We're a start-up, and two regional fire services have asked us for an electric hexacopter that finds forest fires and drops an extinguishing load on them. They want the first ones before next summer and about 60 a year after that, so nothing should wait on a long development of its own. The load weighs 25 kg and reaches 300 mm below the inside top of its lifting ring. The ring is 8 mm steel wire, 50 mm inside. It must stay on if the power fails. The camera core is already chosen: 54 mm across, 97 long, 280 g. It has to look level and straight down.

Crews drive up forest tracks, so packed for transport it must fit a space 1.6 m square and 0.9 m high. Two people lift it out, so keep it under 45 kg ready to fly without the load. Flying, it gets a clearing 3.2 m across. I want 10 minutes in the air with the load on. Our charging trailer works with 52 V packs, and you can plan on 8.9 kW in a loaded hover. Packs must change without tools. Allow for 300 N of lift at each rotor, and for coming down at 1.5 m/s with the load still on. There's smoke, soot and spray everywhere, so IP54. One switch on the aircraft must make all the rotors dead.

Keep parts and labour near €18,000 each. We have a general workshop and the usual subcontractors for machining, sheet metal, castings, plastics, rubber, printing, finishing and electronics, plus the normal catalogue suppliers.

**Design reasoning**

## What the brief loads onto the aircraft

I budget 34.5 kg ready to fly. With the load that is 59.5 kg, or 584 N, so each of six rotors hovers at 97 N.

- **Arm:** 300 N at the rotor, 1,000 mm from the centre.
- **Landing:** ½ × 59.5 kg × (1.5 m/s)² = 67 J.
- **Supply:** 8,900 W / 52 V = 171 A, and about 180 A as the packs sag.

## Fitting a 3.2 m clearing and a 1.6 m load space

| Question | Chosen | Rejected | Why |
|---|---|---|---|
| Rotor size | 900 mm, motors on a 2,000 mm circle | 1,000 mm on 2,200 | The larger rotor needs about 10 % less ideal power, but its 3.2 m sweep uses the whole clearing |
| Packing | Arms fold at half length | Fixed arms; plug-in arms | Fixed arms span over 2 m. Plug-in arms mean six power connections to make in the field |
| Fold axis | Vertical | Horizontal | Lift would try to turn a horizontal hinge |
| Energy | Two 22 Ah packs | One | One pack gives about 7 minutes, even with 6 kg less to lift |
| Arm tube | Aluminium 40 × 1.5 | Carbon of the same size | Carbon saves about 0.8 kg in the tubes. The 45 kg limit doesn't need it and the cost aim argues against it |

Neighbouring discs clear each other by 100 mm. Folded through 105°, with the blades laid back, the aircraft is about 1.4 m across.

## Carrying lift through a joint that opens

The 3 mm hub plates lie 50 mm apart with six cast sockets between them. Countersunk screws, four above and four below each socket, stop the joint from slipping.

At the socket's mouth the tube sees 300 N × 0.70 m = 210 N m. Its section modulus is 1,683 mm³, which gives 125 MPa. Across the bolt hole inside the socket it would be 151 MPa even if the tube carried everything there. 6061-T6 yields at about 276 MPa.

The fold has a 6 mm pin on one side and a hook with an over-centre lever on the other. Disc springs set the hook's pull at an estimated 2.5 kN. The faces butt only on the pin's side, and end 4 mm short of the middle, so they press together with 2.5 × 43 / 17.5 = 6.1 kN. Over half the 48 mm face height that resists 147 N m, and peak rotor lift of 197 N gives 99 N m. Faces that butted as far as 4 mm past the middle would resist only 101 N m, and 0.05 mm of wear in the springs, which can cost 0.05 / 0.27 = 19 % of the pull, would part them at peak lift. These still resist 120 N m when so worn, which a load test has to confirm.

The pin pays for it with 6.1 − 2.5 = 3.6 kN. From the middle of each bush to the middle of each ear is 8 mm, so it bends with 1.8 kN × 8 mm = 14.4 N m. On 21.2 mm³ that is 680 MPa, and hardened 420 yields at about 1,300 MPa.

The 300 N case gives 150 N m. The faces then start to part, and pin and hook take the rest. To keep them shut the hook must pull 150 / 24 × 17.5 / 43 = 2.5 kN even when worn, so the lock screw must squeeze the disc springs by about 0.35 mm instead of 0.27: 2.5 × (0.35 − 0.05) / 0.27 = 2.8 kN, which leaves a little for the guess in the 2.5 kN. The hand force on the lever, the cam, the lever's bored barrel, the hook's dowel and the hinge pin have to be worked out for it.

The cam shuts 12° past dead centre, and a nylon catch must be lifted before the lever opens.

A folded arm has no detent, and a loose one could swing and trap fingers while two people lift the aircraft. So each arm carries a hook-and-loop strap, 16 mm wide and 500 mm long, wound on its inner tube against the fold. Unwound, it ties the folded outer tube to the inner one. The tubes are 144 mm apart there, so the loop takes 2 × 144 + π × 41.5 = 418 mm and leaves 82 mm to overlap.

## Rotors, motors and blades

Direct drive avoids a gearbox. The motor gives 4.3 N m at 45 A and 8.5 N m at peak. I estimate 103 N of lift at 2,750 rpm and 197 N at 3,800 rpm, so peak lift is 6 × 197 / 584 = 2.0 times the budgeted weight. Two 6001 bearings carry the shaft, and a screw clamps their inner rings.

A blade pulls with about 3.5 kN at full speed. A 12 × 10 mm bronze bush spreads that to 29 MPa in the nylon. Pull, bending and fatigue in the blade's neck have to be worked out and spin-tested. At 360 blades of each hand a year, two moulds should cost less than machining every twisted blade.

Each speed controller lies in its pod on a thermal pad, and the aluminium cover carries the heat out.

## Dropping 25 kg without the servo holding it

A hook held by the servo could let go if power failed. Here a gate between two keels carries the ring 18 mm from its pivot, and a sliding latch holds the gate's end 58 mm out. The latch sees only 250 × 18 / 58 = 78 N. With the guide reactions and friction of 0.3, about 87 N draws it. That is 1.3 N m on the 15 mm horn, and the servo peaks at 3.2 N m.

## Legs, batteries and camera

The ring rests 387 mm above the ground, so a 300 mm load clears it by 87 mm. Splayed 7075 legs flex on landing, and ears on the bay walls tie each to its fellow across. Foam sleeves meet the ground first.

The packs slide in through the rear of the bay. Straps hold them, and keyed, latched plugs connect them. The plugs carry 90 A each in hover against a rating of 150 A.

The ball camera tilts from +30° to −90°. The middle of the core's 97 mm lies about 12 mm ahead of the tilt axis, which needs 0.28 × 9.81 × 0.012 = 0.03 N m of the motor's rated 0.1 N m. Roll turns about the core's own axis and pan about a vertical one, so their 0.1 and 0.2 N m motors mainly meet friction and inertia. Stops protect the tilt and roll leads, and a slip ring frees pan.

## Sixty aircraft a year without much tooling

| Pieces | Material | Process and what it asks |
|---|---|---|
| Hub plates, bay, keels, pod covers | 6061-T6 | Laser-cut flat; tabs locate the bay |
| Arm tubes, rungs, skids; legs | 6061-T6; 7075-T6 | Sawn stock; arm tubes and legs drilled in jigs |
| Arm sockets | A356 | Investment cast for the hollow flare; seats machined |
| Fold halves, levers, blade holders | 7075-T6 | Milled; inner corners suit the cutters |
| Pods, clamp caps, leg brackets | 6061-T6 | Milled |
| Bells, bearing carriers | 6061-T6 | Turned |
| Motor shafts | Stainless 303 | Turned, journals ground |
| Pins, hooks, barrels | Stainless 420 | Turned, hardened |
| Gate and latch | Stainless 304 | Laser-cut, 5 mm |
| Gimbal mount | 5052-H32 | Laser-cut, one bend |
| Gimbal shells, tees, small brackets | PA12 | Powder-printed; no moulds |
| Blades | PA6-GF30 | Injection moulded; drafted lug, even walls |
| Canopy, lower shell | ASA | Vacuum formed, 4° draft |
| Seals and gaskets | EPDM | Cut from sheet |
| Distribution and speed-controller boards | FR4 | Etched and populated |

Motor electromagnetics, bearings, batteries, servo, camera, gimbal motors, flight electronics and fasteners are bought. A speed controller developed from nothing could hold up the first aircraft, so its circuit and firmware must come from a proven 14-cell drive; how the run line switches that drive's gate supply has to be worked out.

## Leads through a folding arm

Two power leads and one five-core lead run inside each arm. They wave between the cross bolts for slack and pass the fold through a 20 mm bore. Nylon guides sheathe the bolts. Each arm has its own fuse and plug at the distribution board.

The switch at the tail interrupts a hard-wired run line, which alone is to turn on the gate drivers' supply. It needs neither the flight controller nor a data bus.

## Building and servicing it

Arms, motors, landing-gear ladders, release and gimbal are built on the bench. Sockets, lower shell and distribution board go on the lower plate. The arms slide in and are plugged up, and the electronics deck closes the hub. Legs, bay and gimbal follow, then canopy, propellers and batteries.

A pod cover comes down with its speed controller, and lead slack brings the plugs into reach. The inner tube is bonded into its socket, so a damaged arm is changed together with its socket, with the canopy and deck off and, for four of the six arms, the bay taken down to reach the lower screws.

## Check against the brief

| Target | Verdict |
|---|---|
| 3.2 m clearing | Met: 2.9 m swept |
| 1.6 × 1.6 × 0.9 m packed | Met: about 1.4 m across, 0.75 m high |
| Under 45 kg | Met on estimate: budget 34.5 kg; the aluminium structure may bring it to 38.4 kg |
| 25 kg load, held without power | Met by layout; proof load to be tested |
| Load's reach and ring | Met: 87 mm ground clearance when standing, and the 8 mm ring wire passes a 14 mm notch; the load's width must suit the legs and camera, whose ball starts 123 mm ahead of the ring, and has to be asked for |
| 10 minutes loaded | To be tested: 2 × 22 Ah × 51.8 V × 0.8 / 8.9 kW = 0.205 h = 12 min, or 11 min if the aircraft weighs 38.4 kg |
| 52 V | Met: 51.8 V nominal |
| 8.9 kW | To be tested, with the heat in the closed pods. If it suits the budgeted weight, 38.4 kg takes 8.9 × (63.4 / 59.5)^1.5 = 9.8 kW, and the excess must come off the structure |
| 300 N per rotor | Not met yet, and to be tested: the tube sees 151 MPa, but the fold's faces part above about 290 N, or 240 N with worn springs, and blades, socket, pod clamp and hub are not worked out |
| 1.5 m/s landing | To be tested, once the legs' and foam's shares of the 67 J are worked out |
| Camera level and straight down | Met: +30° to −90° |
| Packs without tools | Met: straps and plugs open by hand, and 219 mm of packs pass a 223 mm door |
| IP54 | To be tested; boots, gaskets and a vent membrane are provided, but the camera ball, gimbal controller, range finder and battery plugs have no seals or rating in the model yet and need them |
| One switch | Not met yet, and to be tested: the run line reaches all six drives, but how it switches their gate supply is not worked out |
| €18,000 | Not costed, which must be done before release; aluminium stock, printed nylon and moulded blades serve it |
| First ones before next summer, then 60 a year | Not shown: the drive's circuit is open, and delivery times for castings, moulds and motor parts have to be asked for |

One weak spot stays open: extra structural mass costs flight time, so the structure has to be weighed first. Another must be cured, because it could hurt someone. The fold's faces part at 300 N, and sooner when the springs are worn, so the springs must be squeezed further, and the lock screw still needs regular checking. The arm straps only protect fingers if the crew ties all six before anyone lifts the aircraft, so the fold still needs a detent that catches by itself.

The model that follows doesn't yet have the tighter fold springs, the detent, the seals that the table asks for or the proven speed-controller circuit. The springs and the detent hold up its release, since they protect people. The circuit has to be settled before we order the boards.

design.py (build123d, millimetres) builds the pieces and their assembly, and ends with product, the parts list, where each made piece names the folder of its shop programs. Its other words: bodies: what moves as one, the first standing still; joins: how the copies of a body hold; joints: a tree, each at 0 in the pose drawn; stops: copies that meet at the end of a range; loops: pins that close a linkage; cables: drawn only; order: each copy with the way it comes from, and how far; show: about six seconds of the product at work; along: threaded on before the wire is fixed; limbs: a latch, tab or flap that bends as part of its piece; carries: the load of its use; yearly: how many are made in a year; spec: the ratings, loads, sizes and flows of such a product; drives: what moves each axis; tools: tool points with their payload; balances: it walks, flies, swims or balances. Part 1 of 4:

FILE: design.py
"""Forest firefighting hexacopter: six folding arms, a battery bay, a load release and a ball camera. The nose is +y."""

import math
from functools import cache

from build123d import *


# Layout
ARMS = 6
MOTOR_R = 1000
FOLD_R = 500
ARM_Z = 630  # height of the arms' axes
TUBE_D, TUBE_WALL = 40, 1.5
BOND = 0.1  # a bonded or clamped seat is so much wider than what it takes
TUBE_BOND = 0.3  # the closed seats of stock tube take its tolerance of 0.15 and a glue line
LEAD_IN = 0.4
BOLT_FLAT, SPOT_D = 22.2, 10  # spot faces of the tubes' cross bolts: from the axis, and across

# Metric threads: pitch and clearance hole
PITCH = {3: 0.5, 4: 0.7, 5: 0.8, 6: 1}
CLEAR = {3: 3.4, 4: 4.5, 5: 5.5, 6: 6.6}
COUNTERSINK = {4: 9}  # ISO 10642
PILOT = {2.9: 2.2, 3.5: 2.7}  # for screws that form their own thread

PLATE_T, HUB_GAP = 3, 50
PLATE_ARM_R, PLATE_SIDE_R = 196, 187  # to the flats at the arms, and between them
DECK_WAIST = (150, 46)  # where a tongue of the upper plate begins
WINDOW_R, WINDOW_D, MIDDLE_WINDOW_D = 100, 48, 90
GROMMET_AT, GROMMET_HOLE, GROMMET_BORE, GROMMET_D, GROMMET_LIP, GROMMET_BARB = (0, 112), 20, 16, 23, 1.6, 0.4
HUB_LOW, HUB_TOP = ARM_Z - HUB_GAP / 2 - PLATE_T, ARM_Z + HUB_GAP / 2 + PLATE_T
POST_H, POST_AF, POST_STUD = 12, 5.5, 6
BOARD_T = 2
POWER_BOARD_D, POWER_POST_R = 160, 62
INLETS, INLET_Y, INLET_D, TAP_R, OUTLET_H, OUTLET_PITCH, BUS_OUTLET = (6, 17), -26, 5, 28, 5.5, 10.9, (70, 21)  # where leads meet the power board
THROTTLE_AT, KILL_AT, STOP_AT = (22, 14), (0, 40), (0, -52)
FLOOR_LEADS = {"gimbal": (2.9, -2.9, 3), "video": (2.9, 2.9, 3), "servo": (-2.9, -2.9, 2.5), "range finder": (-2.9, 2.9, 2.5)}  # place in the lower bushing, and diameter
FLOOR_SEAL_T, FLOOR_SEAL_SQUEEZE = 3, 0.8

# Arm socket: radius from the hub's middle, width, height, corner radius
SOCKET_ROOT_R = 150
SOCKET_ROWS = [(206, 74, 50, 4), (230, 65, 49.5, 12), (254, 56, 48, 19), (277, 48, 46, 21.5), (300, 45, 45, 22)]
SOCKET_WALL, SOCKET_LIP_D, SOCKET_LIP = 2.5, 36, 4
SOCKET_SEAT_R, SOCKET_BOLT_R = 250, 280
SOCKET_SCREWS = [(r, t) for r in (157, 177) for t in (-30.5, 30.5)]
SOCKET_RAIL_Y, SOCKET_RAIL_Z = 26, 16  # inner corner of the ribs that take the screws
BOOT_R, BOOT_L, BOOT_W = 197, 8, 4

# Canopy: each facet by its height over the middle, its slope and the way it falls, and mirrored
RIM_ARM_R, RIM_SIDE_R, RIM_Z = 205, 197, ARM_Z + HUB_GAP / 2
SHELL_T, SHELL_DRAFT, SHELL_CORNER, SHELL_FILLET = 2, 4, 10, 3
FACETS = [(89, 7, -53), (109, 19, -90), (91, 17, 90), (98, 19, 32), (142, 33, -20), (168, 37, -35), (99, 21, 52), (108, 24, 34), (109, 24, 59)]
LEDGE_R, LEDGE_SLOPE, CANOPY_POST_R = 185, 50, 191
SEAL_T, SEAL_SQUEEZE, SEAL_W = 2, 0.4, 9
SHELL_WASHER, HEAD_HOLE_D = (3.2, 9, 0.8), 9.5
TAIL_W, TAIL_H, TAIL_L, TAIL_WALL, TAIL_CORNER, TAIL_Z = 84, 28, 24, 2.5, 4, 632
SWITCH_D, SWITCH_L, SWITCH_NUT = 12, 12, (14, 3)
GASKET_T, GASKET_SQUEEZE = 1, 0.15
TAIL_SCREW_X, TAIL_LAMP_X, TAIL_CABLE_D, TAIL_BOSS_D = 36, 20, 8, 8
LOUVRE_W, LOUVRE_H, LOUVRE_PITCH, LOUVRES = 4, 26, 10, 9  # vents in the nose
MEMBRANE = (96, 36, 0.3)  # behind them, it keeps spray and soot out

# Fold joint, about the middle of its butting faces
SLEEVE_D, INNER_L, OUTER_L = 46, 65, 80
COLLAR_W, COLLAR_H, COLLAR_CORNER, INNER_COLLAR, OUTER_COLLAR = 55, 48, 3, 16, 12
INNER_SEAT, OUTER_SEAT = 18, 41  # where the tubes end
INNER_BOLT_X, OUTER_BOLT_X = -45, 61
CABLE_BORE, CABLE_CHAMFER = 20, 1
SPIGOT_D, SPIGOT_L, SPIGOT_PLAY, RECESS_L = 24.5, 2.5, 0.4, 3
RING_BORE, RING_CORD, RING_SEAT_D, RING_GROOVE, RING_SEAT_L = 24, 1.5, 28.7, 0.7, 0.45  # the O-ring is stretched into a groove round the spigot
RELIEF_Y, RELIEF = -4, 0.3  # the faces butt on the pin's side only, with 6.1 kN, which keeps them shut up to 147 N m
PIN_Y, KNUCKLE_R, TONGUE_H, FOLD_ANGLE = 21.5, 6, 30, 105
FOLD_STOP = round(KNUCKLE_R * math.tan(math.radians(FOLD_ANGLE / 2)), 1)
KNUCKLE_GAP, FORK_Y, FORK_HUB_R, FORK_PLAY, CUTTER_R = 0.5, 11.5, 15.4, 0.2, 3.1
PIN_D, PIN_PLAY, PIN_HEAD_D, PIN_HEAD_H, PIN_END = 6, 0.03, 10, 2, 3
CLIP_GROOVE_D, CLIP_D, CLIP_T, PIN_FLOAT = 5, 11, 0.7, 0.2  # DIN 6799 5
BUSH_D, BUSH_L, BUSH_FLANGE_D, BUSH_FLANGE = 8, 8, 12, 1
HOOK_X, HOOK_D, HOOK_TAIL, HOOK_L, HOOK_THREAD, HOOK_EYE = -8, 9, 5.5, 26, 10, 5.1
HOOK_FLATS, HOOK_FLATS_L = 7, 2  # slide in a groove of the barrel, and keep the open lever upright
DOWEL_D, DOWEL_L, DOWEL_HOLE = 5, 40, 4.98  # ISO 8734, pressed in flush
HOOK_SLOT_W, INNER_SLOT_Y, OUTER_SLOT_Y, HOOK_SLOT_PAST, HOOK_FREE, HOOK_ANGLE = 9.3, 14.3, 16.4, 0.5, 48, 96
NOTCH_FROM, NOTCH_END, NOTCH_Y = 10, 39, 11.5  # room for the cam
CAM_R, CAM_THROW, CAM_PAST, CAM_BITE = 7.5, 1.9, 12, 0.03  # the cam shuts 12 degrees past dead centre
CAM_SEAT_R, CAM_SEAT_T, CAM_SEAT_LIP, CAM_SEAT_Y, CAM_SEAT_H, CAM_SEAT_SCREW_Z, CAM_SEAT_SPOT = 10, 2, 1.2, (14.7, 27), 46, 19, (6, 1.8)
LOCK_DISC, LOCK_NEST, LOCK_PACKS, LOCK_SQUEEZE = (5.3, 11, 1.2, 1.55), 2, 4, 0.27  # DIN 6796 5: bore, diameter, thickness, free height; nested pairs in series pull 2.5 kN when shut
LEVER_H, LEVER_BACK, LEVER_SLOT_W, LEVER_SLOT_END, LEVER_FILLET, LEVER_FREE, LEVER_ANGLE = 28, 6.3, 11.4, 37, 4.1, 90, 106
BARREL_D, BARREL_PLAY, BARREL_HOLE, BARREL_SEAT, BARREL_SPOT_D = 9, 0.05, 5.2, 2.8, 11.2
LEVER_HANDLE = [(0, LEVER_BACK), (90, LEVER_BACK), (109, 10), (110, 6.5), (91, 1.5), (7, 1.5), (3, -3)]
BARREL_X = NOTCH_FROM + CAM_SEAT_T + CAM_R + CAM_THROW - CAM_BITE
LOCK_STACK = LOCK_PACKS * (LOCK_DISC[3] + (LOCK_NEST - 1) * LOCK_DISC[2]) - LOCK_SQUEEZE
CATCH_X, CATCH_W, CATCH_WALL, CATCH_T, CATCH_PLAY, CATCH_BARB, CATCH_TAB, CATCH_ROOT, CATCH_ANGLE = 84, 12, 2.2, 2.6, 0.3, 0.8, 9, 18.5, 6
GUIDE_L, GUIDE_WALL, GUIDE_POST_D = 12, 1.5, 8  # the lead guides in the tubes
ARM_STRAP = (TUBE_D, TUBE_D + 12, 16)  # wound on the inner tube in three and a half turns; unwound, it ties the folded outer tube to it

# Motor pod, about the rotor's axis at the height of the arm
POD_D, POD_LOW, POD_TOP, POD_WALL, POD_DECK = 104, -26, 8, 2.5, 4
CLAMP_W, CLAMP_FROM, CLAMP_TO, CLAMP_EAR, CLAMP_GAP, CLAMP_D = 64, -94, -55, 10, 0.3, 46
POD_TUBE_END, POD_BOLT_X = -58, -76
CLAMP_SCREWS = [(x, y) for x in (-87, -65) for y in (-27, 27)]
POD_WAY_W, POD_WAY_H, POD_WAY_Z, GRIP_T, GRIP_SQUEEZE = 22, 14, -10, 5, 0.2
LAMP_X, LAMP_W, LAMP_TOP, LAMP_Z, LAMP_WALL = 60, 28, -6, -17, 3
POD_FILLET, POD_BOSS_D, COVER_SCREW_R, COVER_T, COVER_THREAD = 5.1, 9, 46.5, 3, 7
PHASE_R, PHASE_D, PHASE_ANGLES, PHASE_LEAD_D, PHASE_SEAL = 37, 5, (-15, 0, 15), 3.5, (12, 30)
ESC_D, ESC_NOTCH_D, ESC_SCREW_R, ESC_SCREW_ANGLES, PAD_T, ESC_WASHER = 96, 14, 42, (22, 158, 202, 338), 1, (3.2, 7, 0.8)
ESC_SUPPLY_X, ESC_PHASE_X, ESC_ROWS, ESC_BUS_AT, ESC_LAMP_AT = -34, 2, (-11.4, 0, 11.4), (-27.5, 21), (27.5, 21)  # where leads meet the speed controller
ESC_SUPPLY_PLUG, ESC_PHASE_PLUG = (10, 22, 20), (6, 33, 19)  # both keyed, with the leads at the side: sizes when mated
POWER_LEAD_D, BUS_LEAD_D, POWER_WAY, BUS_WAY = 5, 3.6, (5.5, -7.5), (3, -13.3)
LEAD_Y, LEAD_WAVE, LEAD_WAVE_L, BUS_LEAD_AT, FOLD_HUDDLE = 7, 8.5, 38, (6.5, -6), 0.6  # leads pass the guides' posts, and wave for slack

# Motor: 36 slots, 42 poles
BEARING_BORE, BEARING_D, BEARING_W, BEARING_RING_D, BEARING_LIP_D = 12, 28, 8, 17.1, 24  # 6001-2RS
BEARING_LOW, BEARING_HIGH, RACE_GAP, BEARING_PRESS = 7, 34, 0.4, 0.013  # the seat is N7, and takes retaining compound
BEARING_SPRING, PILOT_SHORT = (22.5, 27.6, 1), 0.3  # a wave spring, 2.5 high when free, takes up the stack; the carrier seats on its flange alone
PILOT_FLOOR = BEARING_LOW - BEARING_SPRING[2]
CARRIER_LOW = PILOT_FLOOR + PILOT_SHORT
CARRIER_FLANGE_D, CARRIER_FLANGE_TOP, CARRIER_PILOT_D, CARRIER_TOP, CARRIER_SCREW_R = 58, 15, 34, 44, 23
STATOR_D, STATOR_BORE, STATOR_SHOULDER_D, STATOR_LOW, STATOR_H, SLOTS = 92, 36, 42, 22, 16, 36
STATOR_YOKE_D, STATOR_HUB_D, STATOR_SPOKE, TOOTH_W, SHOE_W, SHOE_T = 62, 44, 6, 3, 6.2, 1.5
COIL_W, COIL_OVER = 5, 3.5
AIR_GAP, MAGNET_T, MAGNET_W, POLES, MAGNET_RING_D, MAGNET_OVER = 0.6, 2.2, 5.6, 42, 101, 1
BELL_LOW, BELL_CEILING, BELL_TOP, BELL_CHAMFER, BELL_STEP_D = 12, 46, 49, 1.5, 99
SEAT_D, SEAT_TOP, SEAT_SCREW_R = 42, 55, 15.5
VENT_D, VENT_R, VENT_COUNT = 14, 38, 12  # over the windings, clear of the bearing
SHAFT_SEAT_D, SHAFT_PRESS, SHAFT_HEAD_D, SHAFT_HEAD_H, SHAFT_THREAD = 16, 0.04, 19, 2, 13
SHAFT_PLAY, SHAFT_SHORT, THRUST_WASHER = 0.01, 0.3, (5.3, 15, 1)  # the shaft ends short, so that its screw clamps both inner rings

# Propeller
PROP_D, PIVOT_R = 900, 38
HOLDER_W, HOLDER_FOOT, HOLDER_PLATE_T, HOLDER_BLOCK_W = 34, 11, 3, 34
SHOULDER_D, SHOULDER_L, SHOULDER_M, SHOULDER_THREAD, SHOULDER_NECK, SHOULDER_HEAD = 8, 16, 6, 11, (4.58, 2.6), (13, 5.5)  # ISO 7379
BLADE_WASHER, WAVE_WASHER, WAVE_GAP = (8.4, 16, 1), (8.4, 16, 0.5), 0.7  # DIN 137 A, 1.7 high or more when free, gives each blade its friction
LUG_R, LUG_PLAY, LUG_DRAFT, BLADE_ANGLE = 17, 0.3, 1, 91
BLADE_BUSH = (8.05, 12, 10)  # 3.5 kN at full speed bear on the nylon with 29 MPa
LUG_T = SHOULDER_L - HOLDER_PLATE_T - 2 * BLADE_WASHER[2] - WAVE_GAP
LUG_EYE_R, LUG_WEB = 10.2, 4  # pockets from both sides keep the walls even, and the pull in the middle of the neck
LUG_FLAT = 0.8  # a flat at the lug's end sinks the gate's vestige clear of the holder
BLADE_FROM, RIB_END, RIB_TIP, HOLLOW_END = 22, 80, 2, 60
ROOT_FILLET, ROOT_INSET = 5, 0.1  # the neck's fillets run out in its drafted flanks, and pass the holder when folded
BLADE_ROWS = [(82, 4.5, 13), (91, 4.5, 16), (91, 4.5, 16), (85, 4.4, 15), (78, 4.3, 13), (69, 4.1, 11.5), (60, 3.8, 10), (52, 3.4, 9), (43, 3, 8), (33, 2.6, 7.5), (23, 2.2, 7)]  # chord, thickness, pitch
BLADE_L = PROP_D / 2 - PIVOT_R
CAMBER_R, BLADE_EDGE, ROOT_CORNER, TIP_CORNER = 260, 1.2, 14, 4
BLADE_Z = SEAT_TOP + HOLDER_FOOT + WAVE_GAP + BLADE_WASHER[2] + LUG_T / 2

# Landing gear; distances along a leg count from the skid's axis
SKID_X, SKID_L, LEG_Y, LEG_SPLAY = 376, 750, 115, 21
LEG_D, LEG_WALL, LEG_STOUT_WALL = 22, 1.5, 2
FOAM_D, FOAM_FROM, FOAM_L, FOAM_GRIP = 50, 148, 195, 0.4
END_CAP_D, END_CAP_L, END_CAP_END = 28, 32, 4
RUNG_AT, LEG_TOP, LEG_BOLT_AT = 295, 572, 563
TEE_D, TEE_L, TEE_BRANCH, TEE_STOP, TEE_SLIT, TEE_SCREW, TEE_BOSS_D, TEE_BOSS_L = 28, 46, 38, 12, 1.2, 17.5, 9, 16
BRACKET_W, BRACKET_BOSS_D, BRACKET_BOSS_AT, BRACKET_BODY_AT = 30, 29, 500, 555
FOOT_FROM, FOOT_TO, FOOT_H, FOOT_STEP, FOOT_SCREW_X, FOOT_THREAD = 110, 140, 32, 4, (117, 133), 13
BRACKET_KNEE, BRACKET_WINDOW, BRACKET_WINDOW_D = (150, -40), (155, -19), 16
HANGER_X, HANGER_DROP, HANGER_THREAD = (117, 138), 24, 10
STAY_AT, STAY_HOLE, STAY_TIP, STAY_ROOT, STAY_COLLAR_L = 420, 4.1, 10, 14, 24  # ears of the bay's walls tie each leg to its fellow across

BAY_Z, BAY_T, BAY_X, BAY_SIDE_H, BAY_LOW, BAY_RIM = 425, 2, 116, 142, -36, 7
BAY_Y = LEG_Y + BRACKET_W / 2
BAY_TOP = HUB_LOW - FOOT_STEP - BAY_Z
TAB_W, TAB_PLAY, SIDE_TABS, FLOOR_TABS = 20, 0.2, (30, 115), (-60, 60)
EDGE_BREAK = 0.3  # on both faces of the walls, round outline and windows
LATTICE_PITCH, LATTICE_HOLE, LATTICE_CORNER = 32, 17, 2
DOOR_W, DOOR_SILL, DOOR_TOP = 223, 4.5, 143  # the sill lies below the mats
ROD_D, ROD_X, ROD_THREAD = 8, 115, 12
BATTERY, BATTERY_X, BATTERY_Y, BATTERY_CORNER = (108, 210, 130), 55.5, -12, 5  # 14 cells, 22 Ah
BATTERY_GRIP, BATTERY_GRIP_BAR, BATTERY_GRIP_Z, BATTERY_LEAD_AT = (96, 40, 18), 10, 45, (18, 95)
STRAP_W, STRAP_T, STRAP_SLOT, MAT_T, MAT_RIM = 25, 1.5, (29, 3), 3, 20
STOP_T, STOP_H, STOP_CHEEK, STOP_PLAY, STOP_SCREW_X, STOP_BOSS_D = 5, 22, 30, 0.5, (22, 92), 8
PLUG_AT, PLUG, PLUG_FLANGE, PLUG_SCREW_X, PLUG_POLE = (26, -166), (26, 13, 24), (44, 3), 17.5, 6
PLUG_WALL, PLUG_KEY, PLUG_PIN_D, PLUG_DEEP, PLUG_LATCH = 1.5, 3, 7, 10, (8, 1.4, 0.6)  # the latch's width, thickness and barb
ANTENNA_AT, ANTENNA_D, ANTENNA_L, ANTENNA_STUD = (132, 55), 10, 50, 9
RANGER, RANGER_R, RANGER_ARM, RANGER_SADDLE = (21, 35, 14), 400, 1, (14, 22)  # under an arm, where its beam passes the load

# Release, in the plane of its keels: along the aircraft, and down from the bay's floor
KEEL_T, KEEL_GAP, KEEL_END, KEEL_DEEP, KEEL_FROM, KEEL_TO, KEEL_TAB = 3, 5.4, 32, 53, -42, 114, (-15, -3)
KEEL_DOWEL, KEEL_DOWEL_AT, KEEL_HEAD_HOLE = (8, 12), (120, -21), 10  # a screw through each wall draws the keels' shoulders tight
THUMB_NOTCH, THUMB_TAB = (33, -46), [(20, -5), (32, -13), (43, -13)]  # the gate's tab stands 10 below the keels there, and its ramp lets the ring pass
EYE_NOTCH_W, EYE_NOTCH_TOP = 14, -25  # takes the load's ring
GATE_T, GATE_PIVOT, GATE_HUB_R, GATE_H, GATE_STEP, GATE_L, GATE_TAIL, GATE_ANGLE = 5, (-18, -43), 8, 10, 48, 62, 17, 75
GUIDE_D, GUIDE_PLAY, GATE_GUARD_Y, GATE_STOP_R = 8, 0.3, 24, 14
GATE_LIFT = 1  # degrees by which the gate goes up past shut, so that the latch slides in under it
LATCH_FROM, LATCH_BODY, LATCH_TO, LATCH_Z, LATCH_H, LATCH_GUIDES = 36, 45, 111, -41, 18, (69, 103)
SERVO_AT, HORN_R, SERVO_ANGLE, CRANK_D, CRANK_L = (85, -16), 15, 60, 3, 12
LATCH_TRAVEL = 2 * HORN_R * math.sin(math.radians(SERVO_ANGLE / 2))
YOKE_TAB, YOKE_SLOT = (14, -24), (3.2, -34)
SERVO_CASE, SERVO_UP, SERVO_AXIS, SERVO_EARS, SERVO_HOLES = (40.4, 20, 36.7), 10, 10.1, (54.5, 2.5), (49.5, 10)  # standard servo
SADDLE_H, SADDLE_BASE, HORN_TOP, HORN_T = 14.5, 3, 16.6, 3

# Gimbal, about the ball's centre
BALL_Y, BALL_Z, BALL_R, BALL_SIDE, BALL_WALL, BALL_SPLIT, BALL_FACE = 195, 289, 72, 46, 2.5, 25, 65
WINDOW_GLASS, WINDOW_CLEAR = (52, 2), 48
BALL_SCREWS, BALL_BOSS_D, BALL_BOSS_L, BALL_SCREW_SEAT = [(x, z) for x in (-39, 39) for z in (-38, 38)], 9, 14, 4
SMALL_MOTOR = (35, 14, 7, 10, 7)  # diameter, height, height of the case, radius of the screws, bore
PAN_MOTOR = (46, 23, 10, 15, 13)
MOTOR_THREAD, MOTOR_GAP, CUP_PLAY, CUP_FLOOR, ROLL_SEAT, ROLL_FLOOR = 5, 0.5, 1, 3, -58, 4
CHEEK_IN, CHEEK_OUT, CHEEK_END, CHEEK_MOUTH_D = 47, 51, 64, 58
ARCH_IN, ARCH_OUT, ARCH_W, ARCH_X, ARCH_FOOT, YOKE_TOP, YOKE_BOSS_D = 74.5, 86, 40, 62, 28, 88, 48
TUNNEL_W, TUNNEL_WALL, CAP_SCREW_Y, CAP_SCREW_SEAT = 10, 2.5, 24, 2
TILT_BEARING = (20, 32, 7, 23.8)  # 6804
STUB_BORE, STUB_NECK_D, STUB_FLANGE, STUB_SCREW_R, STUB_SEAT = 14, 23, (38, 2.5), 15.5, 54
CRADLE_D, CRADLE_T, CRADLE_FLOOR, CORE_SCREW_R = 56, 7, 4, 23
TILT_RANGE, ROLL_RANGE, OVERTRAVEL = (-90, 30), (-40, 40), 5  # hard stops so far past each range keep the leads from winding up without power
TILT_STOP_R, TILT_STOP_ANGLE, TILT_STOP_D, TILT_GROOVE_W, TILT_GROOVE_DEEP = 23, 225, 2.9, 5, 6  # a screw in the yoke runs in a groove of the ball
ROLL_STOP_R, ROLL_POST_D, ROLL_LUG_W = 34, 8, 6  # a lug on the cradle swings between two posts in the ball
CORE_D, CORE_L, LENS_L, LENSES = 54, 90, 7, [(-9, 5, 24), (13, 5, 16), (3, -15, 9)]
SLIP_RING = (12.5, 22, 24, 2.5, 7.5)  # diameter, length, flange, its thickness, rotor
DAMPER_D, DAMPER_H, DAMPER_XY, DAMPER_PLATE, DAMPER_WASHER = 15, 15, 33, (84, 2), (4.3, 9, 0.8)
MOUNT_T, MOUNT_BEND, MOUNT_W, MOUNT_TOP, SHELF_FRONT, SHELF_HOLE_D = 3, 4, 100, 140, 47, 52
MOUNT_SCREWS = [(x, z) for x in (-42, 42) for z in (20, 130)]
MOUNT_CROSS, MOUNT_CROSS_Z, MOUNT_CROSS_BAR = 60, 25, 7
SHELF_TOP = BALL_Z + YOKE_TOP + PAN_MOTOR[1] - DAMPER_H
GIMBAL_UNIT, GIMBAL_UNIT_Z = (64, 46, 12), 100

# Electronics on the deck: length, width, height, and the side of the hub where each lies
CONTROLLER = (72, 54, 18)
MODULE_R = 112
BUS_HUB, POWER_MODULE, RADIO, RECEIVER = (68, 48, 14), (54, 38, 14), (68, 50, 18), (46, 30, 12)
MODULE_ANGLE = {"Bus hub": 210, "Power module": 150, "Radio": 330, "Receiver": 30}
FAN, FAN_BORE, FAN_HUB = (30, 10), 27.6, 14
PUCK, MAST, MAST_AT = (60, 14), (12, 32, 36, 3), (0, 98)  # the compass stands forward, away from the battery leads

UP, DOWN, OUT, IN, AHEAD, AFT = (0, 0, 1), (0, 0, -1), (1, 0, 0), (-1, 0, 0), (0, 1, 0), (0, -1, 0)
STANDING = (Align.CENTER, Align.CENTER, Align.MIN)
CUT = Mode.SUBTRACT
ANGLES = [360 / ARMS * k for k in range(ARMS)]


def polar(r, angle, across=0):
    a = math.radians(angle)
    return (r * math.cos(a) - across * math.sin(a), r * math.sin(a) + across * math.cos(a))


def circle_of(r, count=4, start=45):
    return [polar(r, start + 360 / count * k) for k in range(count)]


def at_z(points, z):
    return [(x, y, z) for x, y in points]


def at_x(points, x):
    return [(x, y, z) for y, z in points]


def at_y(points, y):
    return [(x, y, z) for x, z in points]


def both_sides(point):
    return [(-point[0], point[1]), point]


def hub_outline(arm_r, side_r):
    """A hexagon with its corners cut off for the arms."""
    half = 2 * (side_r - arm_r * math.cos(math.pi / ARMS))
    return [polar(arm_r, a, t) for a in ANGLES for t in (-half, half)]


def lattice(half_w, low, high):
    """Middles of the diamonds that fill a field, in staggered rows."""
    rows, step = int((high - low) / (LATTICE_PITCH / 2)) + 1, LATTICE_PITCH / 2
    across = int(half_w / step)
    return [(i * step, (low + high) / 2 + (j - (rows - 1) / 2) * step) for j in range(rows) for i in range(-across, across + 1) if (i + j) % 2 == 0]


def on_leg(along, outward=0):
    """A place beside a leg's axis, in x and z from the underside of the hub."""
    z, x = polar(along, -LEG_SPLAY, outward)
    return (SKID_X + x, FOAM_D / 2 + z - HUB_LOW)


# Features that go into the part being built

def bosses(points, way, d, length, mode=Mode.ADD):
    with Locations(*[Plane(p, z_dir=way).location for p in points]):
        Cylinder(d / 2, length, align=STANDING, mode=mode)


def holes(points, way, d, depth):
    bosses(points, way, d, depth, CUT)


def tapped(points, way, m, depth):
    """A blind thread, with the tap drill's run-out under it."""
    holes(points, way, m, depth)
    holes(points, way, m - PITCH[m], depth + 2 * PITCH[m])


def countersunk(points, way, m, depth):
    holes(points, way, CLEAR[m], depth)
    with Locations(*[Plane(p, z_dir=way).location for p in points]):
        Cone(COUNTERSINK[m] / 2, m / 2, (COUNTERSINK[m] - m) / 2, align=STANDING, mode=CUT)


def lead_in(point, way, d, size=LEAD_IN):
    with Locations(Plane(point, z_dir=way).location):
        Cone(d / 2 + size, d / 2, size, align=STANDING, mode=CUT)


def block(x, y, z, mode=Mode.ADD):
    with Locations((min(x), min(y), min(z))):
        Box(abs(x[1] - x[0]), abs(y[1] - y[0]), abs(z[1] - z[0]), align=Align.MIN, mode=mode)


def patch(x, y, mode=Mode.ADD, r=0):
    with Locations((sum(x) / 2, sum(y) / 2)):
        size = abs(x[1] - x[0]), abs(y[1] - y[0])
        RectangleRounded(*size, r, mode=mode) if r else Rectangle(*size, mode=mode)


def discs(points, d, mode=CUT):
    with Locations(*points):
        Circle(d / 2, mode=mode)


def outline(points, mode=Mode.ADD):
    turn = sum(a[0] * b[1] - b[0] * a[1] for a, b in zip(points, [*points[1:], points[0]]))
    Polygon(*(points if turn > 0 else points[::-1]), align=None, mode=mode)


def diamonds(points):
    with Locations(*points):
        RectangleRounded(LATTICE_HOLE, LATTICE_HOLE, LATTICE_CORNER, rotation=45, mode=CUT)


def revolved(profile, mode=Mode.ADD):
    """A profile of (radius, z) turned about z."""
    with BuildSketch(Plane.XZ) as section:
        outline(profile)
    revolve(section.sketch, Axis.Z, mode=mode)


def cross_bolt_hole(x):
    holes([(x, 0, TUBE_D)], DOWN, CLEAR[4], 2 * TUBE_D)
    holes([(x, 0, BOLT_FLAT)], UP, SPOT_D, TUBE_D)
    holes([(x, 0, -BOLT_FLAT)], DOWN, SPOT_D, TUBE_D)


def either(v):
    return (-v, v)


def corners_at(sketch, *points):
    return [sketch.vertices().sort_by_distance((*p, 0))[0] for p in points]


# Hub

HUB_SCREWS = [polar(r, a, t) for a in ANGLES for r, t in SOCKET_SCREWS]
FOOT_SCREWS = [(s * x, y) for s in (1, -1) for y in either(LEG_Y) for x in FOOT_SCREW_X]
POWER_POSTS = circle_of(POWER_POST_R, ARMS, 30)
CANOPY_POSTS = SHELL_SCREWS = circle_of(CANOPY_POST_R, ARMS, 0)
PLUG_SCREWS = [(x + dx, y) for x, y in both_sides(PLUG_AT) for dx in either(PLUG_SCREW_X)]
INLET_HOLES = [p for x in INLETS for p in both_sides((x, INLET_Y))]
MAST_SCREWS = [(MAST_AT[0], MAST_AT[1] + dy) for dy in either(MAST[2] / 3)]


@cache
def make_lower_plate():
    with BuildPart() as plate:
        with BuildSketch() as face:
            outline(hub_outline(PLATE_ARM_R, PLATE_SIDE_R))
            fillet(face.vertices(), SHELL_CORNER)
            discs(circle_of(WINDOW_R, ARMS, 0), WINDOW_D)
            discs([(0, 0)], MIDDLE_WINDOW_D)
            discs([GROMMET_AT], GROMMET_HOLE)
            discs(FOOT_SCREWS, CLEAR[5])
            discs(both_sides(ANTENNA_AT), CLEAR[6])
            discs(POWER_POSTS + SHELL_SCREWS + PLUG_SCREWS, 3)
            with Locations(*both_sides(PLUG_AT)):
                RectangleRounded(PLUG[0] + 2 * TAB_PLAY, PLUG[1] + 2 * TAB_PLAY, 2, mode=CUT)
        extrude(amount=PLATE_T)
        countersunk(at_z(HUB_SCREWS, 0), UP, 4, PLATE_T)  # the cones carry the arms' moments without slipping
    return plate.part


@cache
def make_upper_plate():
    tongue = [(DECK_WAIST[0], -DECK_WAIST[1]), *[(PLATE_ARM_R, t) for t in either(SOCKET_ROWS[0][1] / 2)], DECK_WAIST]
    with BuildPart() as plate:
        with BuildSketch() as face:
            outline([polar(r, a, t) for a in ANGLES for r, t in tongue])
            fillet(face.vertices(), SHELL_CORNER)
            discs(circle_of(WINDOW_R, ARMS, 0), WINDOW_D)
            discs(POWER_POSTS, GROMMET_HOLE)
            discs(CANOPY_POSTS + MAST_SCREWS, 3)
        extrude(amount=PLATE_T)
        countersunk(at_z(HUB_SCREWS, PLATE_T), DOWN, 4, PLATE_T)
    return plate.part


def socket_loft(rows, wall=0):
    """The flare of a socket, or with a wall its room, from the root outward."""
    sections = []
    for r, w, h, corner in [(SOCKET_ROOT_R, *rows[0][1:]), *rows]:
        with BuildSketch(Plane.YZ.offset(r - SOCKET_ROOT_R)) as section:
            RectangleRounded(w - 2 * wall, h - 2 * wall, corner - wall)
        sections.append(section.sketch.face().outer_wire())
    return Solid.make_loft(sections[:2]).fuse(Solid.make_loft(sections[1:]))


@cache
def socket_room():
    lip = SOCKET_SEAT_R - SOCKET_ROOT_R - SOCKET_LIP
    with BuildPart() as room:
        add(socket_loft(SOCKET_ROWS, SOCKET_WALL))
        block((lip, SOCKET_ROOT_R + 1), either(HUB_GAP), either(HUB_GAP), CUT)
        with BuildSketch(Plane.YZ):
            with GridLocations(2 * SOCKET_RAIL_Y + TUBE_D, 2 * SOCKET_RAIL_Z + TUBE_D, 2, 2):
                RectangleRounded(TUBE_D, TUBE_D, SOCKET_WALL)
        extrude(amount=lip, mode=CUT)
    return room.part


@cache
def make_arm_socket():
    end, seat = SOCKET_ROWS[-1][0] - SOCKET_ROOT_R, SOCKET_SEAT_R - SOCKET_ROOT_R
    screws = [(r - SOCKET_ROOT_R, t) for r, t in SOCKET_SCREWS]
    with BuildPart() as socket:
        add(socket_loft(SOCKET_ROWS))
        add(socket_room(), mode=CUT)
        holes([(end, 0, 0)], IN, TUBE_D + TUBE_BOND, end - seat)
        holes([(seat, 0, 0)], IN, SOCKET_LIP_D, SOCKET_LIP)
        lead_in((end, 0, 0), IN, TUBE_D + TUBE_BOND)
        holes(at_z(screws, HUB_GAP / 2), DOWN, 4, HUB_GAP / 2 - SOCKET_RAIL_Z + 1)
        holes(at_z(screws, -HUB_GAP / 2), UP, 4, HUB_GAP / 2 - SOCKET_RAIL_Z + 1)
        holes([(CANOPY_POST_R - SOCKET_ROOT_R, 0, HUB_GAP / 2)], DOWN, CLEAR[4], HUB_GAP)
        cross_bolt_hole(SOCKET_BOLT_R - SOCKET_ROOT_R)
    return socket.part


@cache
def make_arm_boot():
    _, w, h, corner = SOCKET_ROWS[0]
    with BuildPart() as boot:
        with BuildSketch():
            patch(either(w / 2 + BOOT_W), (-h / 2 - PLATE_T, h / 2))
            patch(either(w / 2), (-h / 2, h), CUT, corner)
        extrude(amount=BOOT_L)
    return boot.part


@cache
def tub(wall, past=0):
    """The lower shell's outside, or with its wall its room, from the hub's underside to the rim."""
    low, high = wall - SHELL_T, RIM_Z - HUB_LOW + past
    with BuildPart() as body:
        for z in (low, high):
            inset = wall + (RIM_Z - HUB_LOW - z) * math.tan(math.radians(SHELL_DRAFT))
            with BuildSketch(Plane.XY.offset(z)) as rim:
                outline(hub_outline(RIM_ARM_R - inset, RIM_SIDE_R - inset))
                fillet(rim.vertices(), SHELL_CORNER - inset / 2)
        loft(ruled=True)
        fillet(body.faces().sort_by(Axis.Z)[0].edges(), SHELL_FILLET + SHELL_T - wall)
    return body.part


TAIL = Pos(0, (RIM_Z - TAIL_Z) * math.tan(math.radians(SHELL_DRAFT)) - RIM_SIDE_R, TAIL_Z) * Rot(90 + SHELL_DRAFT, 0, 0)
TAIL_HOLES = [(-TAIL_SCREW_X, CLEAR[3]), (0, TAIL_CABLE_D), (TAIL_SCREW_X, CLEAR[3])]
NOSE = Rot(0, 0, 180) * TAIL
LOUVRE_AT = [((n - (LOUVRES - 1) / 2) * LOUVRE_PITCH, TAIL_Z - HUB_LOW) for n in range(LOUVRES)]
NOTCH_W = SOCKET_ROWS[0][1] + 2 * BOOT_W
FOOT_WINDOW = (FOOT_TO - FOOT_FROM + 4, BRACKET_W + 4, 4)
PLUG_WINDOW = (PLUG[0] + 4, PLUG[1] + 4, 4)
FOOT_MIDDLES = [(x, y) for x in either((FOOT_FROM + FOOT_TO) / 2) for y in either(LEG_Y)]


@cache
def make_lower_shell():
    with BuildPart() as shell:
        add(tub(0))
        add(tub(SHELL_T, 1), mode=CUT)
        with BuildSketch():
            with PolarLocations(RIM_ARM_R, ARMS):
                Rectangle(2 * (RIM_ARM_R - PLATE_ARM_R + 4), NOTCH_W)
        extrude(amount=2 * HUB_GAP, mode=CUT)
        with BuildSketch():
            discs(HUB_SCREWS + POWER_POSTS + PLUG_SCREWS, HEAD_HOLE_D, Mode.ADD)
            discs(SHELL_SCREWS, CLEAR[3], Mode.ADD)
            discs(both_sides(ANTENNA_AT), ANTENNA_D + 2, Mode.ADD)
            discs([GROMMET_AT], GROMMET_D + 1, Mode.ADD)
            with Locations(*FOOT_MIDDLES):
                RectangleRounded(*FOOT_WINDOW)
            with Locations(*both_sides(PLUG_AT)):
                RectangleRounded(*PLUG_WINDOW)
        extrude(amount=2 * SHELL_T, both=True, mode=CUT)
        for x, d in TAIL_HOLES:
            with Locations(Pos(0, 0, -HUB_LOW) * TAIL * Pos(x, 0, 0)):
                Cylinder(d / 2, 4 * SHELL_T, mode=CUT)
        with BuildSketch(Plane.XZ):
            with Locations(*LOUVRE_AT):
                SlotOverall(LOUVRE_H, LOUVRE_W, rotation=90)
        extrude(amount=-RIM_SIDE_R, mode=CUT)
    return shell.part


def slope_plane(through, slope, way, wall):
    normal = Vector(*polar(math.sin(math.radians(slope)), way), math.cos(math.radians(slope)))
    return Plane(Vector(through) - normal * wall, z_dir=normal)


LEDGE_Z = HUB_TOP + POST_H + SHELL_T - RIM_Z


@cache
def dome(wall, low):
    """The canopy's outside, or with its wall its room: a skirt with six ledges, and the facets over it."""
    with BuildPart() as skirt:
        block(either(2 * RIM_ARM_R), either(2 * RIM_ARM_R), (low, RIM_ARM_R))
        for k in range(2 * ARMS):
            way = 180 / ARMS * k
            split(bisect_by=slope_plane((*polar(RIM_SIDE_R if k % 2 else RIM_ARM_R, way), 0), 90 - SHELL_DRAFT, way, wall), keep=Keep.BOTTOM)
    with BuildPart() as body:
        add(skirt.part)
        for height, slope, way in FACETS:
            for side in {way % 360, (180 - way) % 360}:
                split(bisect_by=slope_plane((0, 0, height), slope, side, wall), keep=Keep.BOTTOM)
        for way in ANGLES:
            split(bisect_by=slope_plane((*polar(LEDGE_R, way), LEDGE_Z), LEDGE_SLOPE, way, wall), keep=Keep.BOTTOM)
        ledge = skirt.part.split(Plane.XY.offset(LEDGE_Z - wall), Keep.BOTTOM)
        add(ledge.fillet(SHELL_T + 1 - wall, ledge.faces().sort_by(Axis.Z)[-1].edges()))
    return body.part


@cache
def make_canopy():
    with BuildPart() as canopy:
        add(dome(0, SEAL_T - SEAL_SQUEEZE))
        add(dome(SHELL_T, 0), mode=CUT)
        holes(at_z(CANOPY_POSTS, LEDGE_Z + 1), DOWN, CLEAR[3], 2 * SHELL_T)
    return canopy.part


@cache
def make_rim_seal():
    with BuildPart() as seal:
        with BuildSketch():
            outline(hub_outline(RIM_ARM_R, RIM_SIDE_R))
            outline(hub_outline(RIM_ARM_R - SEAL_W + 1, RIM_SIDE_R - SEAL_W + 1), CUT)
        extrude(amount=SEAL_T)
    return seal.part


@cache
def make_tail_gasket():
    with BuildPart() as gasket:
        with BuildSketch():
            RectangleRounded(TAIL_W, TAIL_H, TAIL_CORNER)
            RectangleRounded(2 * TAIL_SCREW_X - TAIL_BOSS_D, TAIL_H - 4 * TAIL_WALL, TAIL_CORNER, mode=CUT)
            discs(both_sides((TAIL_SCREW_X, 0)), CLEAR[3])
        extrude(amount=GASKET_T)
    return gasket.part


@cache
def make_tail_box():
    with BuildPart() as box:
        with BuildSketch(Plane.XY.offset(GASKET_T)):
            RectangleRounded(TAIL_W, TAIL_H, TAIL_CORNER)
        extrude(amount=TAIL_L - GASKET_T)
        fillet(box.faces().sort_by(Axis.Z)[-1].edges(), 2)
        with BuildSketch():
            RectangleRounded(TAIL_W - 2 * TAIL_WALL, TAIL_H - 2 * TAIL_WALL, 2)
            discs(both_sides((TAIL_SCREW_X, 0)), TAIL_BOSS_D)
        extrude(amount=TAIL_L - TAIL_WALL, mode=CUT)
        holes(at_z(both_sides((TAIL_SCREW_X, 0)), 0), UP, PILOT[2.9], TAIL_L / 2)
        holes([(0, 0, TAIL_L)], DOWN, SWITCH_D + 0.3, TAIL_WALL)  # 12 mm panel push button
        holes(at_z(both_sides((TAIL_LAMP_X, 0)), TAIL_L), DOWN, 5.1, TAIL_WALL)  # 5 mm lamps
    return box.part


@cache
def make_mast():
    d, h, foot, t = MAST
    with BuildPart() as mast:
        revolved([(0, 0), (foot / 2, 0), (foot / 2, t), (d / 2, t), (d / 2, h - t), (d / 2 + t, h), (0, h)])
        holes([(0, dy, 0) for dy in either(foot / 3)], UP, CLEAR[3], t)
        holes([(0, 0, 0)], UP, d / 2, h)
    return mast.part


def board_blank(d, screws, t=BOARD_T, hole=3.2, notches=()):
    with BuildPart() as board:
        with BuildSketch():
            Circle(d / 2)
            discs(screws, hole)
            if notches:
                discs(notches, ESC_NOTCH_D)
        extrude(amount=t)
    return board.part


@cache
def make_floor_seal():
    """Pushed into the lower bushing, it shuts the hub round the leads."""
    with BuildPart() as seal:
        with BuildSketch():
            Circle((GROMMET_BORE + FLOOR_SEAL_SQUEEZE) / 2)
            for x, y, d in FLOOR_LEADS.values():
                discs([(x, y)], d)
        extrude(amount=FLOOR_SEAL_T)
    return seal.part


@cache
def make_power_board():
    with BuildPart() as board:
        add(board_blank(POWER_BOARD_D, POWER_POSTS))
        holes(at_z(INLET_HOLES, 0), UP, INLET_D, BOARD_T)
    return board.part


# Arms

INNER_TUBE = (SOCKET_SEAT_R, FOLD_R - INNER_SEAT, (SOCKET_BOLT_R, FOLD_R + INNER_BOLT_X))
OUTER_TUBE = (FOLD_R + OUTER_SEAT, MOTOR_R + POD_TUBE_END, (FOLD_R + OUTER_BOLT_X, MOTOR_R + POD_BOLT_X))
LEG_TUBE = (TEE_STOP, LEG_TOP, (LEG_BOLT_AT,))
RUNG_L = 2 * (LEG_Y - TEE_STOP)


def tube(d, wall, start, end, bolts=()):
    """Along x from its first end, with upright holes for cross bolts."""
    with BuildPart() as length:
        with BuildSketch(Plane.YZ):
            Circle(d / 2)
            Circle(d / 2 - wall, mode=CUT)
        extrude(amount=end - start)
        if bolts:
            holes([(x - start, 0, d) for x in bolts], DOWN, CLEAR[4], 2 * d)
    return length.part


@cache
def make_inner_tube():
    return tube(TUBE_D, TUBE_WALL, *INNER_TUBE)


@cache
def make_outer_tube():
    return tube(TUBE_D, TUBE_WALL, *OUTER_TUBE)


def fold_half(side, collar, length, seat, bolt_x, slot_y):
    """What both halves of a fold share: collar, sleeve, tube seat, cable way and the slot for the hook."""
    way = (side, 0, 0)
    with BuildPart() as half:
        with BuildSketch(Plane.YZ):
            RectangleRounded(COLLAR_W, COLLAR_H, COLLAR_CORNER)
        extrude(amount=side * collar)
        bosses([(side * collar, 0, 0)], way, SLEEVE_D, length - collar)
        with BuildSketch(Plane.YZ):
            patch((slot_y, COLLAR_W), either(HOOK_SLOT_W / 2), r=CUTTER_R)
        extrude(amount=side * (collar + HOOK_SLOT_PAST), mode=CUT)
        holes([(side * seat, 0, 0)], way, TUBE_D + TUBE_BOND, length)
        holes([(0, 0, 0)], way, CABLE_BORE, length)
        lead_in((side * length, 0, 0), (-side, 0, 0), TUBE_D + TUBE_BOND)
        cross_bolt_hole(bolt_x)
    return half.part


def fork_room():
    """The room between the inner half's ears, in which the tongue turns."""
    with BuildSketch(Plane.YZ.offset(-FOLD_STOP)) as room:
        patch((-COLLAR_W / 2 - 2 * CUTTER_R, -FORK_Y), either(TONGUE_H / 2 + BUSH_FLANGE + FORK_PLAY / 2))
        Circle(FORK_HUB_R, mode=CUT)
        offset(amount=-CUTTER_R)
        offset(amount=CUTTER_R)
    return room.sketch


@cache
def make_inner_fold_half():
    with BuildPart() as half:
        add(fold_half(-1, INNER_COLLAR, INNER_L, INNER_SEAT, INNER_BOLT_X, INNER_SLOT_Y))
        bosses([(0, -PIN_Y, COLLAR_H / 2)], DOWN, 2 * KNUCKLE_R, COLLAR_H)
        extrude(fork_room(), amount=FOLD_STOP + KNUCKLE_R, dir=OUT, mode=CUT)
        with BuildSketch(Plane.YZ.offset(-KNUCKLE_R)):
            Rectangle(COLLAR_W + 2, COLLAR_H + 2)
            RectangleRounded(COLLAR_W, COLLAR_H, COLLAR_CORNER, mode=CUT)
        extrude(amount=2 * KNUCKLE_R, mode=CUT)
        holes([(0, 0, 0)], IN, RING_SEAT_D, RING_GROOVE)
        bosses([(-RING_GROOVE, 0, 0)], OUT, SPIGOT_D, RING_GROOVE + SPIGOT_L)
        holes([(SPIGOT_L, 0, 0)], IN, CABLE_BORE, INNER_COLLAR)
        lead_in((SPIGOT_L, 0, 0), IN, CABLE_BORE, CABLE_CHAMFER)
        for x, y, d in ((0, -PIN_Y, PIN_D), (HOOK_X, PIN_Y, DOWEL_HOLE)):
            holes([(x, y, COLLAR_H / 2)], DOWN, d, COLLAR_H)
            lead_in((x, y, COLLAR_H / 2), DOWN, d)
    return half.part


CAM_SEAT_SCREWS = [(PIN_Y, z) for z in either(CAM_SEAT_SCREW_Z)]


@cache
def make_outer_fold_half():
    with BuildPart() as half:
        add(fold_half(1, OUTER_COLLAR, OUTER_L, OUTER_SEAT, OUTER_BOLT_X, OUTER_SLOT_Y))
        block((0, RELIEF), (RELIEF_Y, COLLAR_W), either(COLLAR_H), CUT)
        for z in either(TONGUE_H / 2):
            with BuildSketch(Plane.XY.offset(z)):
                patch((-COLLAR_W, FOLD_STOP), (-COLLAR_W, KNUCKLE_R + KNUCKLE_GAP - PIN_Y), r=CUTTER_R)
            extrude(amount=z, mode=CUT)
        bosses([(0, -PIN_Y, TONGUE_H / 2)], DOWN, 2 * KNUCKLE_R, TONGUE_H)
        with BuildSketch():
            patch((NOTCH_FROM, NOTCH_END), (NOTCH_Y, COLLAR_W), r=CUTTER_R)
        extrude(amount=COLLAR_H, both=True, mode=CUT)
        holes([(0, 0, 0)], OUT, SPIGOT_D + SPIGOT_PLAY, RECESS_L)
        holes([(0, 0, 0)], OUT, RING_SEAT_D, RING_SEAT_L)
        lead_in((RECESS_L, 0, 0), OUT, CABLE_BORE, CABLE_CHAMFER)
        holes(at_x(CAM_SEAT_SCREWS, 0), OUT, 3, NOTCH_FROM)
        holes([(0, -PIN_Y, TONGUE_H / 2)], DOWN, BUSH_D, TONGUE_H)
        for s in either(1):
            lead_in((0, -PIN_Y, s * TONGUE_H / 2), (0, 0, -s), BUSH_D)
    return half.part


@cache
def make_cam_seat():
    """A greased hollow that keeps the cam from rolling off the collar. The hook's axis is z, and +y is outward."""
    y0, y1 = (y - PIN_Y for y in CAM_SEAT_Y)
    screws = [(x, 0) for x in either(CAM_SEAT_SCREW_Z)]
    with BuildPart() as seat:
        with BuildSketch():
            patch(either(CAM_SEAT_H / 2), (y0, y1), r=1)
            patch(either(HOOK_SLOT_W / 2), (OUTER_SLOT_Y - PIN_Y, HOOK_SLOT_W), CUT, CUTTER_R)
            discs(screws, CLEAR[3])
        extrude(amount=CAM_SEAT_T + CAM_SEAT_LIP)
        holes([(-CAM_SEAT_H / 2, 0, CAM_SEAT_T + CAM_SEAT_R)], OUT, 2 * CAM_SEAT_R, CAM_SEAT_H)
        holes(at_z(screws, CAM_SEAT_SPOT[1]), UP, CAM_SEAT_SPOT[0], CAM_SEAT_T)
    return seat.part


GROOVE_Z = -COLLAR_H / 2 - PIN_FLOAT
CLIP_Z = GROOVE_Z - CLIP_T - 0.05


def hinge_pin_profile():
    r, top, end, c = (PIN_D - PIN_PLAY) / 2, COLLAR_H / 2, -COLLAR_H / 2 - PIN_END, LEAD_IN
    head = [(PIN_HEAD_D / 2, top), (PIN_HEAD_D / 2, top + PIN_HEAD_H - c), (PIN_HEAD_D / 2 - c, top + PIN_HEAD_H), (0, top + PIN_HEAD_H)]
    return [(0, end), (r - c, end), (r, end + c), (r, CLIP_Z), (CLIP_GROOVE_D / 2, CLIP_Z), (CLIP_GROOVE_D / 2, GROOVE_Z), (r, GROOVE_Z), (r, top), *head]

@cache
def make_hinge_pin():
    with BuildPart() as pin:
        revolved(hinge_pin_profile())
    return pin.part


@cache
def make_lock_lever():
    """Greased on its barrel and in its seat. Stood square to the arm, its flat back passes the seat's lip."""
    with BuildPart() as lever:
        with BuildSketch() as face:
            discs([polar(CAM_THROW, 180 - CAM_PAST)], 2 * CAM_R, Mode.ADD)
            patch(either(2 * CAM_R), (LEVER_BACK, 2 * CAM_R), CUT)
            outline(LEVER_HANDLE)
            fillet(corners_at(face, *LEVER_HANDLE[2:4]), 1.5)
            fillet(corners_at(face, LEVER_HANDLE[1], LEVER_HANDLE[4]), 20)
            fillet(corners_at(face, (-CAM_R, LEVER_BACK)), 3)
            offset(amount=LEVER_FILLET)
            offset(amount=-LEVER_FILLET)
            Circle(BARREL_D / 2, mode=CUT)
        extrude(amount=LEVER_H / 2, both=True)
        with BuildSketch(Plane.XZ):
            patch((-2 * CAM_R, LEVER_SLOT_END), either(LEVER_SLOT_W / 2), r=LEVER_FILLET)
        extrude(amount=2 * CAM_R, both=True, mode=CUT)
    return lever.part


CATCH_LOW, CATCH_FACE = LEVER_H / 2 + CATCH_PLAY, PIN_Y + LEVER_BACK + CATCH_PLAY


@cache
def make_lock_catch():
    """Its finger snaps over the shut lever, and a thumb lifts it."""
    r, high, barb, tip = (TUBE_D + TUBE_BOND) / 2, CATCH_LOW + CATCH_T, LEVER_H / 2 - CATCH_BARB, CATCH_FACE + CATCH_TAB
    with BuildPart() as catch:
        with BuildSketch(Plane.YZ):
            Circle(r + CATCH_WALL)
            outline([(0, CATCH_LOW), (CATCH_FACE, CATCH_LOW), (CATCH_FACE, barb), (CATCH_FACE + 1, barb), (tip, high), (tip, high + CATCH_T), (CATCH_FACE + 2, high), (0, high)])
            Circle(r, mode=CUT)
            patch(either(TUBE_D), (0, -TUBE_D), CUT)
        extrude(amount=CATCH_W)
    return catch.part


@cache
def make_lead_guide():
    """Sheathes a cross bolt inside the tube, so that the leads slide on nylon."""
    r = (TUBE_D - TUBE_BOND) / 2 - TUBE_WALL
    with BuildPart() as guide:
        bosses([(-GUIDE_L / 2, 0, 0)], OUT, 2 * r, GUIDE_L)
        holes([(-GUIDE_L / 2, 0, 0)], OUT, 2 * (r - GUIDE_WALL), GUIDE_L)
        chamfer(guide.edges().filter_by(GeomType.CIRCLE), LEAD_IN)
        Cylinder(GUIDE_POST_D / 2, 2 * r - GUIDE_WALL)
        Cylinder(CLEAR[4] / 2, TUBE_D, mode=CUT)
    return guide.part


@cache
def make_ranger_saddle():
    with BuildPart() as saddle:
        block(either(RANGER[1] / 2), either(RANGER[0] / 2), [-z for z in RANGER_SADDLE])
        holes([(-RANGER[1] / 2, 0, 0)], OUT, TUBE_D + TUBE_BOND, RANGER[1])
    return saddle.part


def barrel_profile():
    r, h, c = (BARREL_D - BARREL_PLAY) / 2, LEVER_H / 2, LEAD_IN
    return [(0, -h), (r - c, -h), (r, c - h), (r, h - c), (r - c, h), (0, h)]


@cache
def make_lock_barrel():
    with BuildPart() as barrel:
        revolved(barrel_profile())
        holes([(-BARREL_D, 0, 0)], OUT, BARREL_HOLE, 2 * BARREL_D)
        holes([(BARREL_SEAT, 0, 0)], OUT, BARREL_SPOT_D, BARREL_D)
        block((-BARREL_SEAT, -BARREL_D), either(BARREL_D), either((HOOK_FLATS + BOND) / 2), CUT)
    return barrel.part


def hook_profile():
    r, c = HOOK_D / 2, LEAD_IN
    return [(0, -HOOK_TAIL), (r - c, -HOOK_TAIL), (r, c - HOOK_TAIL), (r, HOOK_L - c), (r - c, HOOK_L), (0, HOOK_L)]


@cache
def make_lock_hook():
    """Swings on its dowel; the lock screw in its far end draws the lever's barrel through the disc springs, and sets the pull."""
    with BuildPart() as hook:
        revolved(hook_profile())
        holes([(-HOOK_D, 0, 0)], OUT, HOOK_EYE, 2 * HOOK_D)
        tapped([(0, 0, HOOK_L)], DOWN, 5, HOOK_THREAD)
        for s in either(1):
            block((s * HOOK_FLATS / 2, s * HOOK_D), either(HOOK_D), (HOOK_L - HOOK_FLATS_L, HOOK_L), CUT)
    return hook.part


@cache
def make_tube_grommet():
    """Shuts the inner tube toward the hub, and holds the leads."""
    with BuildPart() as grommet:
        with BuildSketch():
            Circle((TUBE_D + GRIP_SQUEEZE) / 2 - TUBE_WALL + GRIP_SQUEEZE)
            discs(both_sides((LEAD_Y, 0)), POWER_LEAD_D)
            discs([BUS_LEAD_AT], BUS_LEAD_D)
        extrude(amount=GRIP_T)
    return grommet.part


# Pods and motors

COVER_SCREWS = circle_of(COVER_SCREW_R)
CARRIER_SCREWS = circle_of(CARRIER_SCREW_R)
ESC_SCREWS = [polar(ESC_SCREW_R, a) for a in ESC_SCREW_ANGLES]
PHASE_HOLES = [polar(PHASE_R, a) for a in PHASE_ANGLES]
SEAT_SCREWS = circle_of(SEAT_SCREW_R)
VENTS = circle_of(VENT_R, VENT_COUNT, 0)
PIVOTS = [(0, y) for y in either(PIVOT_R)]


def pod_outline():
    with BuildSketch() as face:
        Circle(POD_D / 2)
        patch((0, LAMP_X), either(LAMP_W / 2), r=POD_FILLET)
        offset(amount=POD_FILLET)
        offset(amount=-POD_FILLET)
    return face.sketch


def pod_plan():
    """The pod with its neck toward the clamp."""
    with BuildSketch() as face:
        add(pod_outline())
        patch((CLAMP_TO, 0), either(CLAMP_W / 2))
        offset(amount=POD_FILLET - 0.05)
        offset(amount=0.05 - POD_FILLET)
    return face.sketch


def clamp_half(side):
    """The upper or lower half of the clamp on the tube's end."""
    with BuildPart() as half:
        with BuildSketch(Plane.YZ.offset(CLAMP_FROM)) as section:
            Circle(CLAMP_D / 2)
            Rectangle(CLAMP_W, 2 * CLAMP_EAR)
            fillet([v for v in section.vertices() if abs(abs(v.Y) - CLAMP_EAR) < 1e-6 and abs(v.X) < CLAMP_D / 2], POD_FILLET)
            patch(either(CLAMP_W), (side * CLAMP_GAP, -side * CLAMP_W), CUT)
        extrude(amount=CLAMP_TO - CLAMP_FROM)
        holes([(POD_TUBE_END, 0, 0)], IN, TUBE_D, CLAMP_W)
        holes(at_z(CLAMP_SCREWS, 0), (0, 0, side), CLEAR[4] if side > 0 else 4, CLAMP_W)
        cross_bolt_hole(POD_BOLT_X)
    return half.part


def pod_room():
    with BuildSketch() as room:
        Circle(POD_D / 2 - POD_WALL)
        discs(COVER_SCREWS, POD_BOSS_D)
        fillet([v for v in room.vertices() if abs(v.Y) > 1], POD_FILLET)
    return room.sketch


def lamp_room():
    with BuildSketch() as room:
        patch((0, LAMP_X - LAMP_WALL), either(LAMP_W / 2 - LAMP_WALL), r=POD_FILLET)
    return room.sketch


@cache
def make_motor_pod():
    ceiling = POD_TOP - POD_DECK
    with BuildPart() as pod:
        with BuildSketch(Plane.XY.offset(POD_LOW)):
            add(pod_plan())
        extrude(amount=POD_TOP - POD_LOW)
        with BuildSketch(Plane.XY.offset(LAMP_TOP)):
            patch((0, POD_D), either(LAMP_W))
            Circle(POD_D / 2, mode=CUT)
        extrude(amount=POD_D, mode=CUT)
        add(clamp_half(-1))
        with BuildSketch(Plane.XY.offset(POD_LOW)):
            add(pod_room())
        extrude(amount=ceiling - POD_LOW, mode=CUT)
        with BuildSketch(Plane.XY.offset(POD_LOW)):
            add(lamp_room())
        extrude(amount=LAMP_TOP - LAMP_WALL - POD_LOW, mode=CUT)
        with BuildSketch(Plane.YZ.offset(POD_TUBE_END)):
            with Locations((0, POD_WAY_Z)):
                RectangleRounded(POD_WAY_W, POD_WAY_H, POD_FILLET)
        extrude(amount=POD_WAY_H, mode=CUT)
        holes([(0, 0, POD_TOP)], DOWN, CARRIER_PILOT_D, POD_TOP - PILOT_FLOOR)
        holes([(0, 0, POD_TOP)], DOWN, BEARING_LIP_D, POD_DECK)
        holes(at_z(CARRIER_SCREWS, POD_TOP), DOWN, CLEAR[4], POD_DECK)
        holes(at_z(PHASE_HOLES, POD_TOP), DOWN, PHASE_D, POD_DECK)
        tapped(at_z(COVER_SCREWS, POD_LOW), UP, 3, COVER_THREAD)
        holes([(LAMP_X, 0, LAMP_Z)], IN, 5.1, LAMP_WALL)  # 5 mm lamp
    return pod.part


@cache
def make_clamp_cap():
    return clamp_half(1)
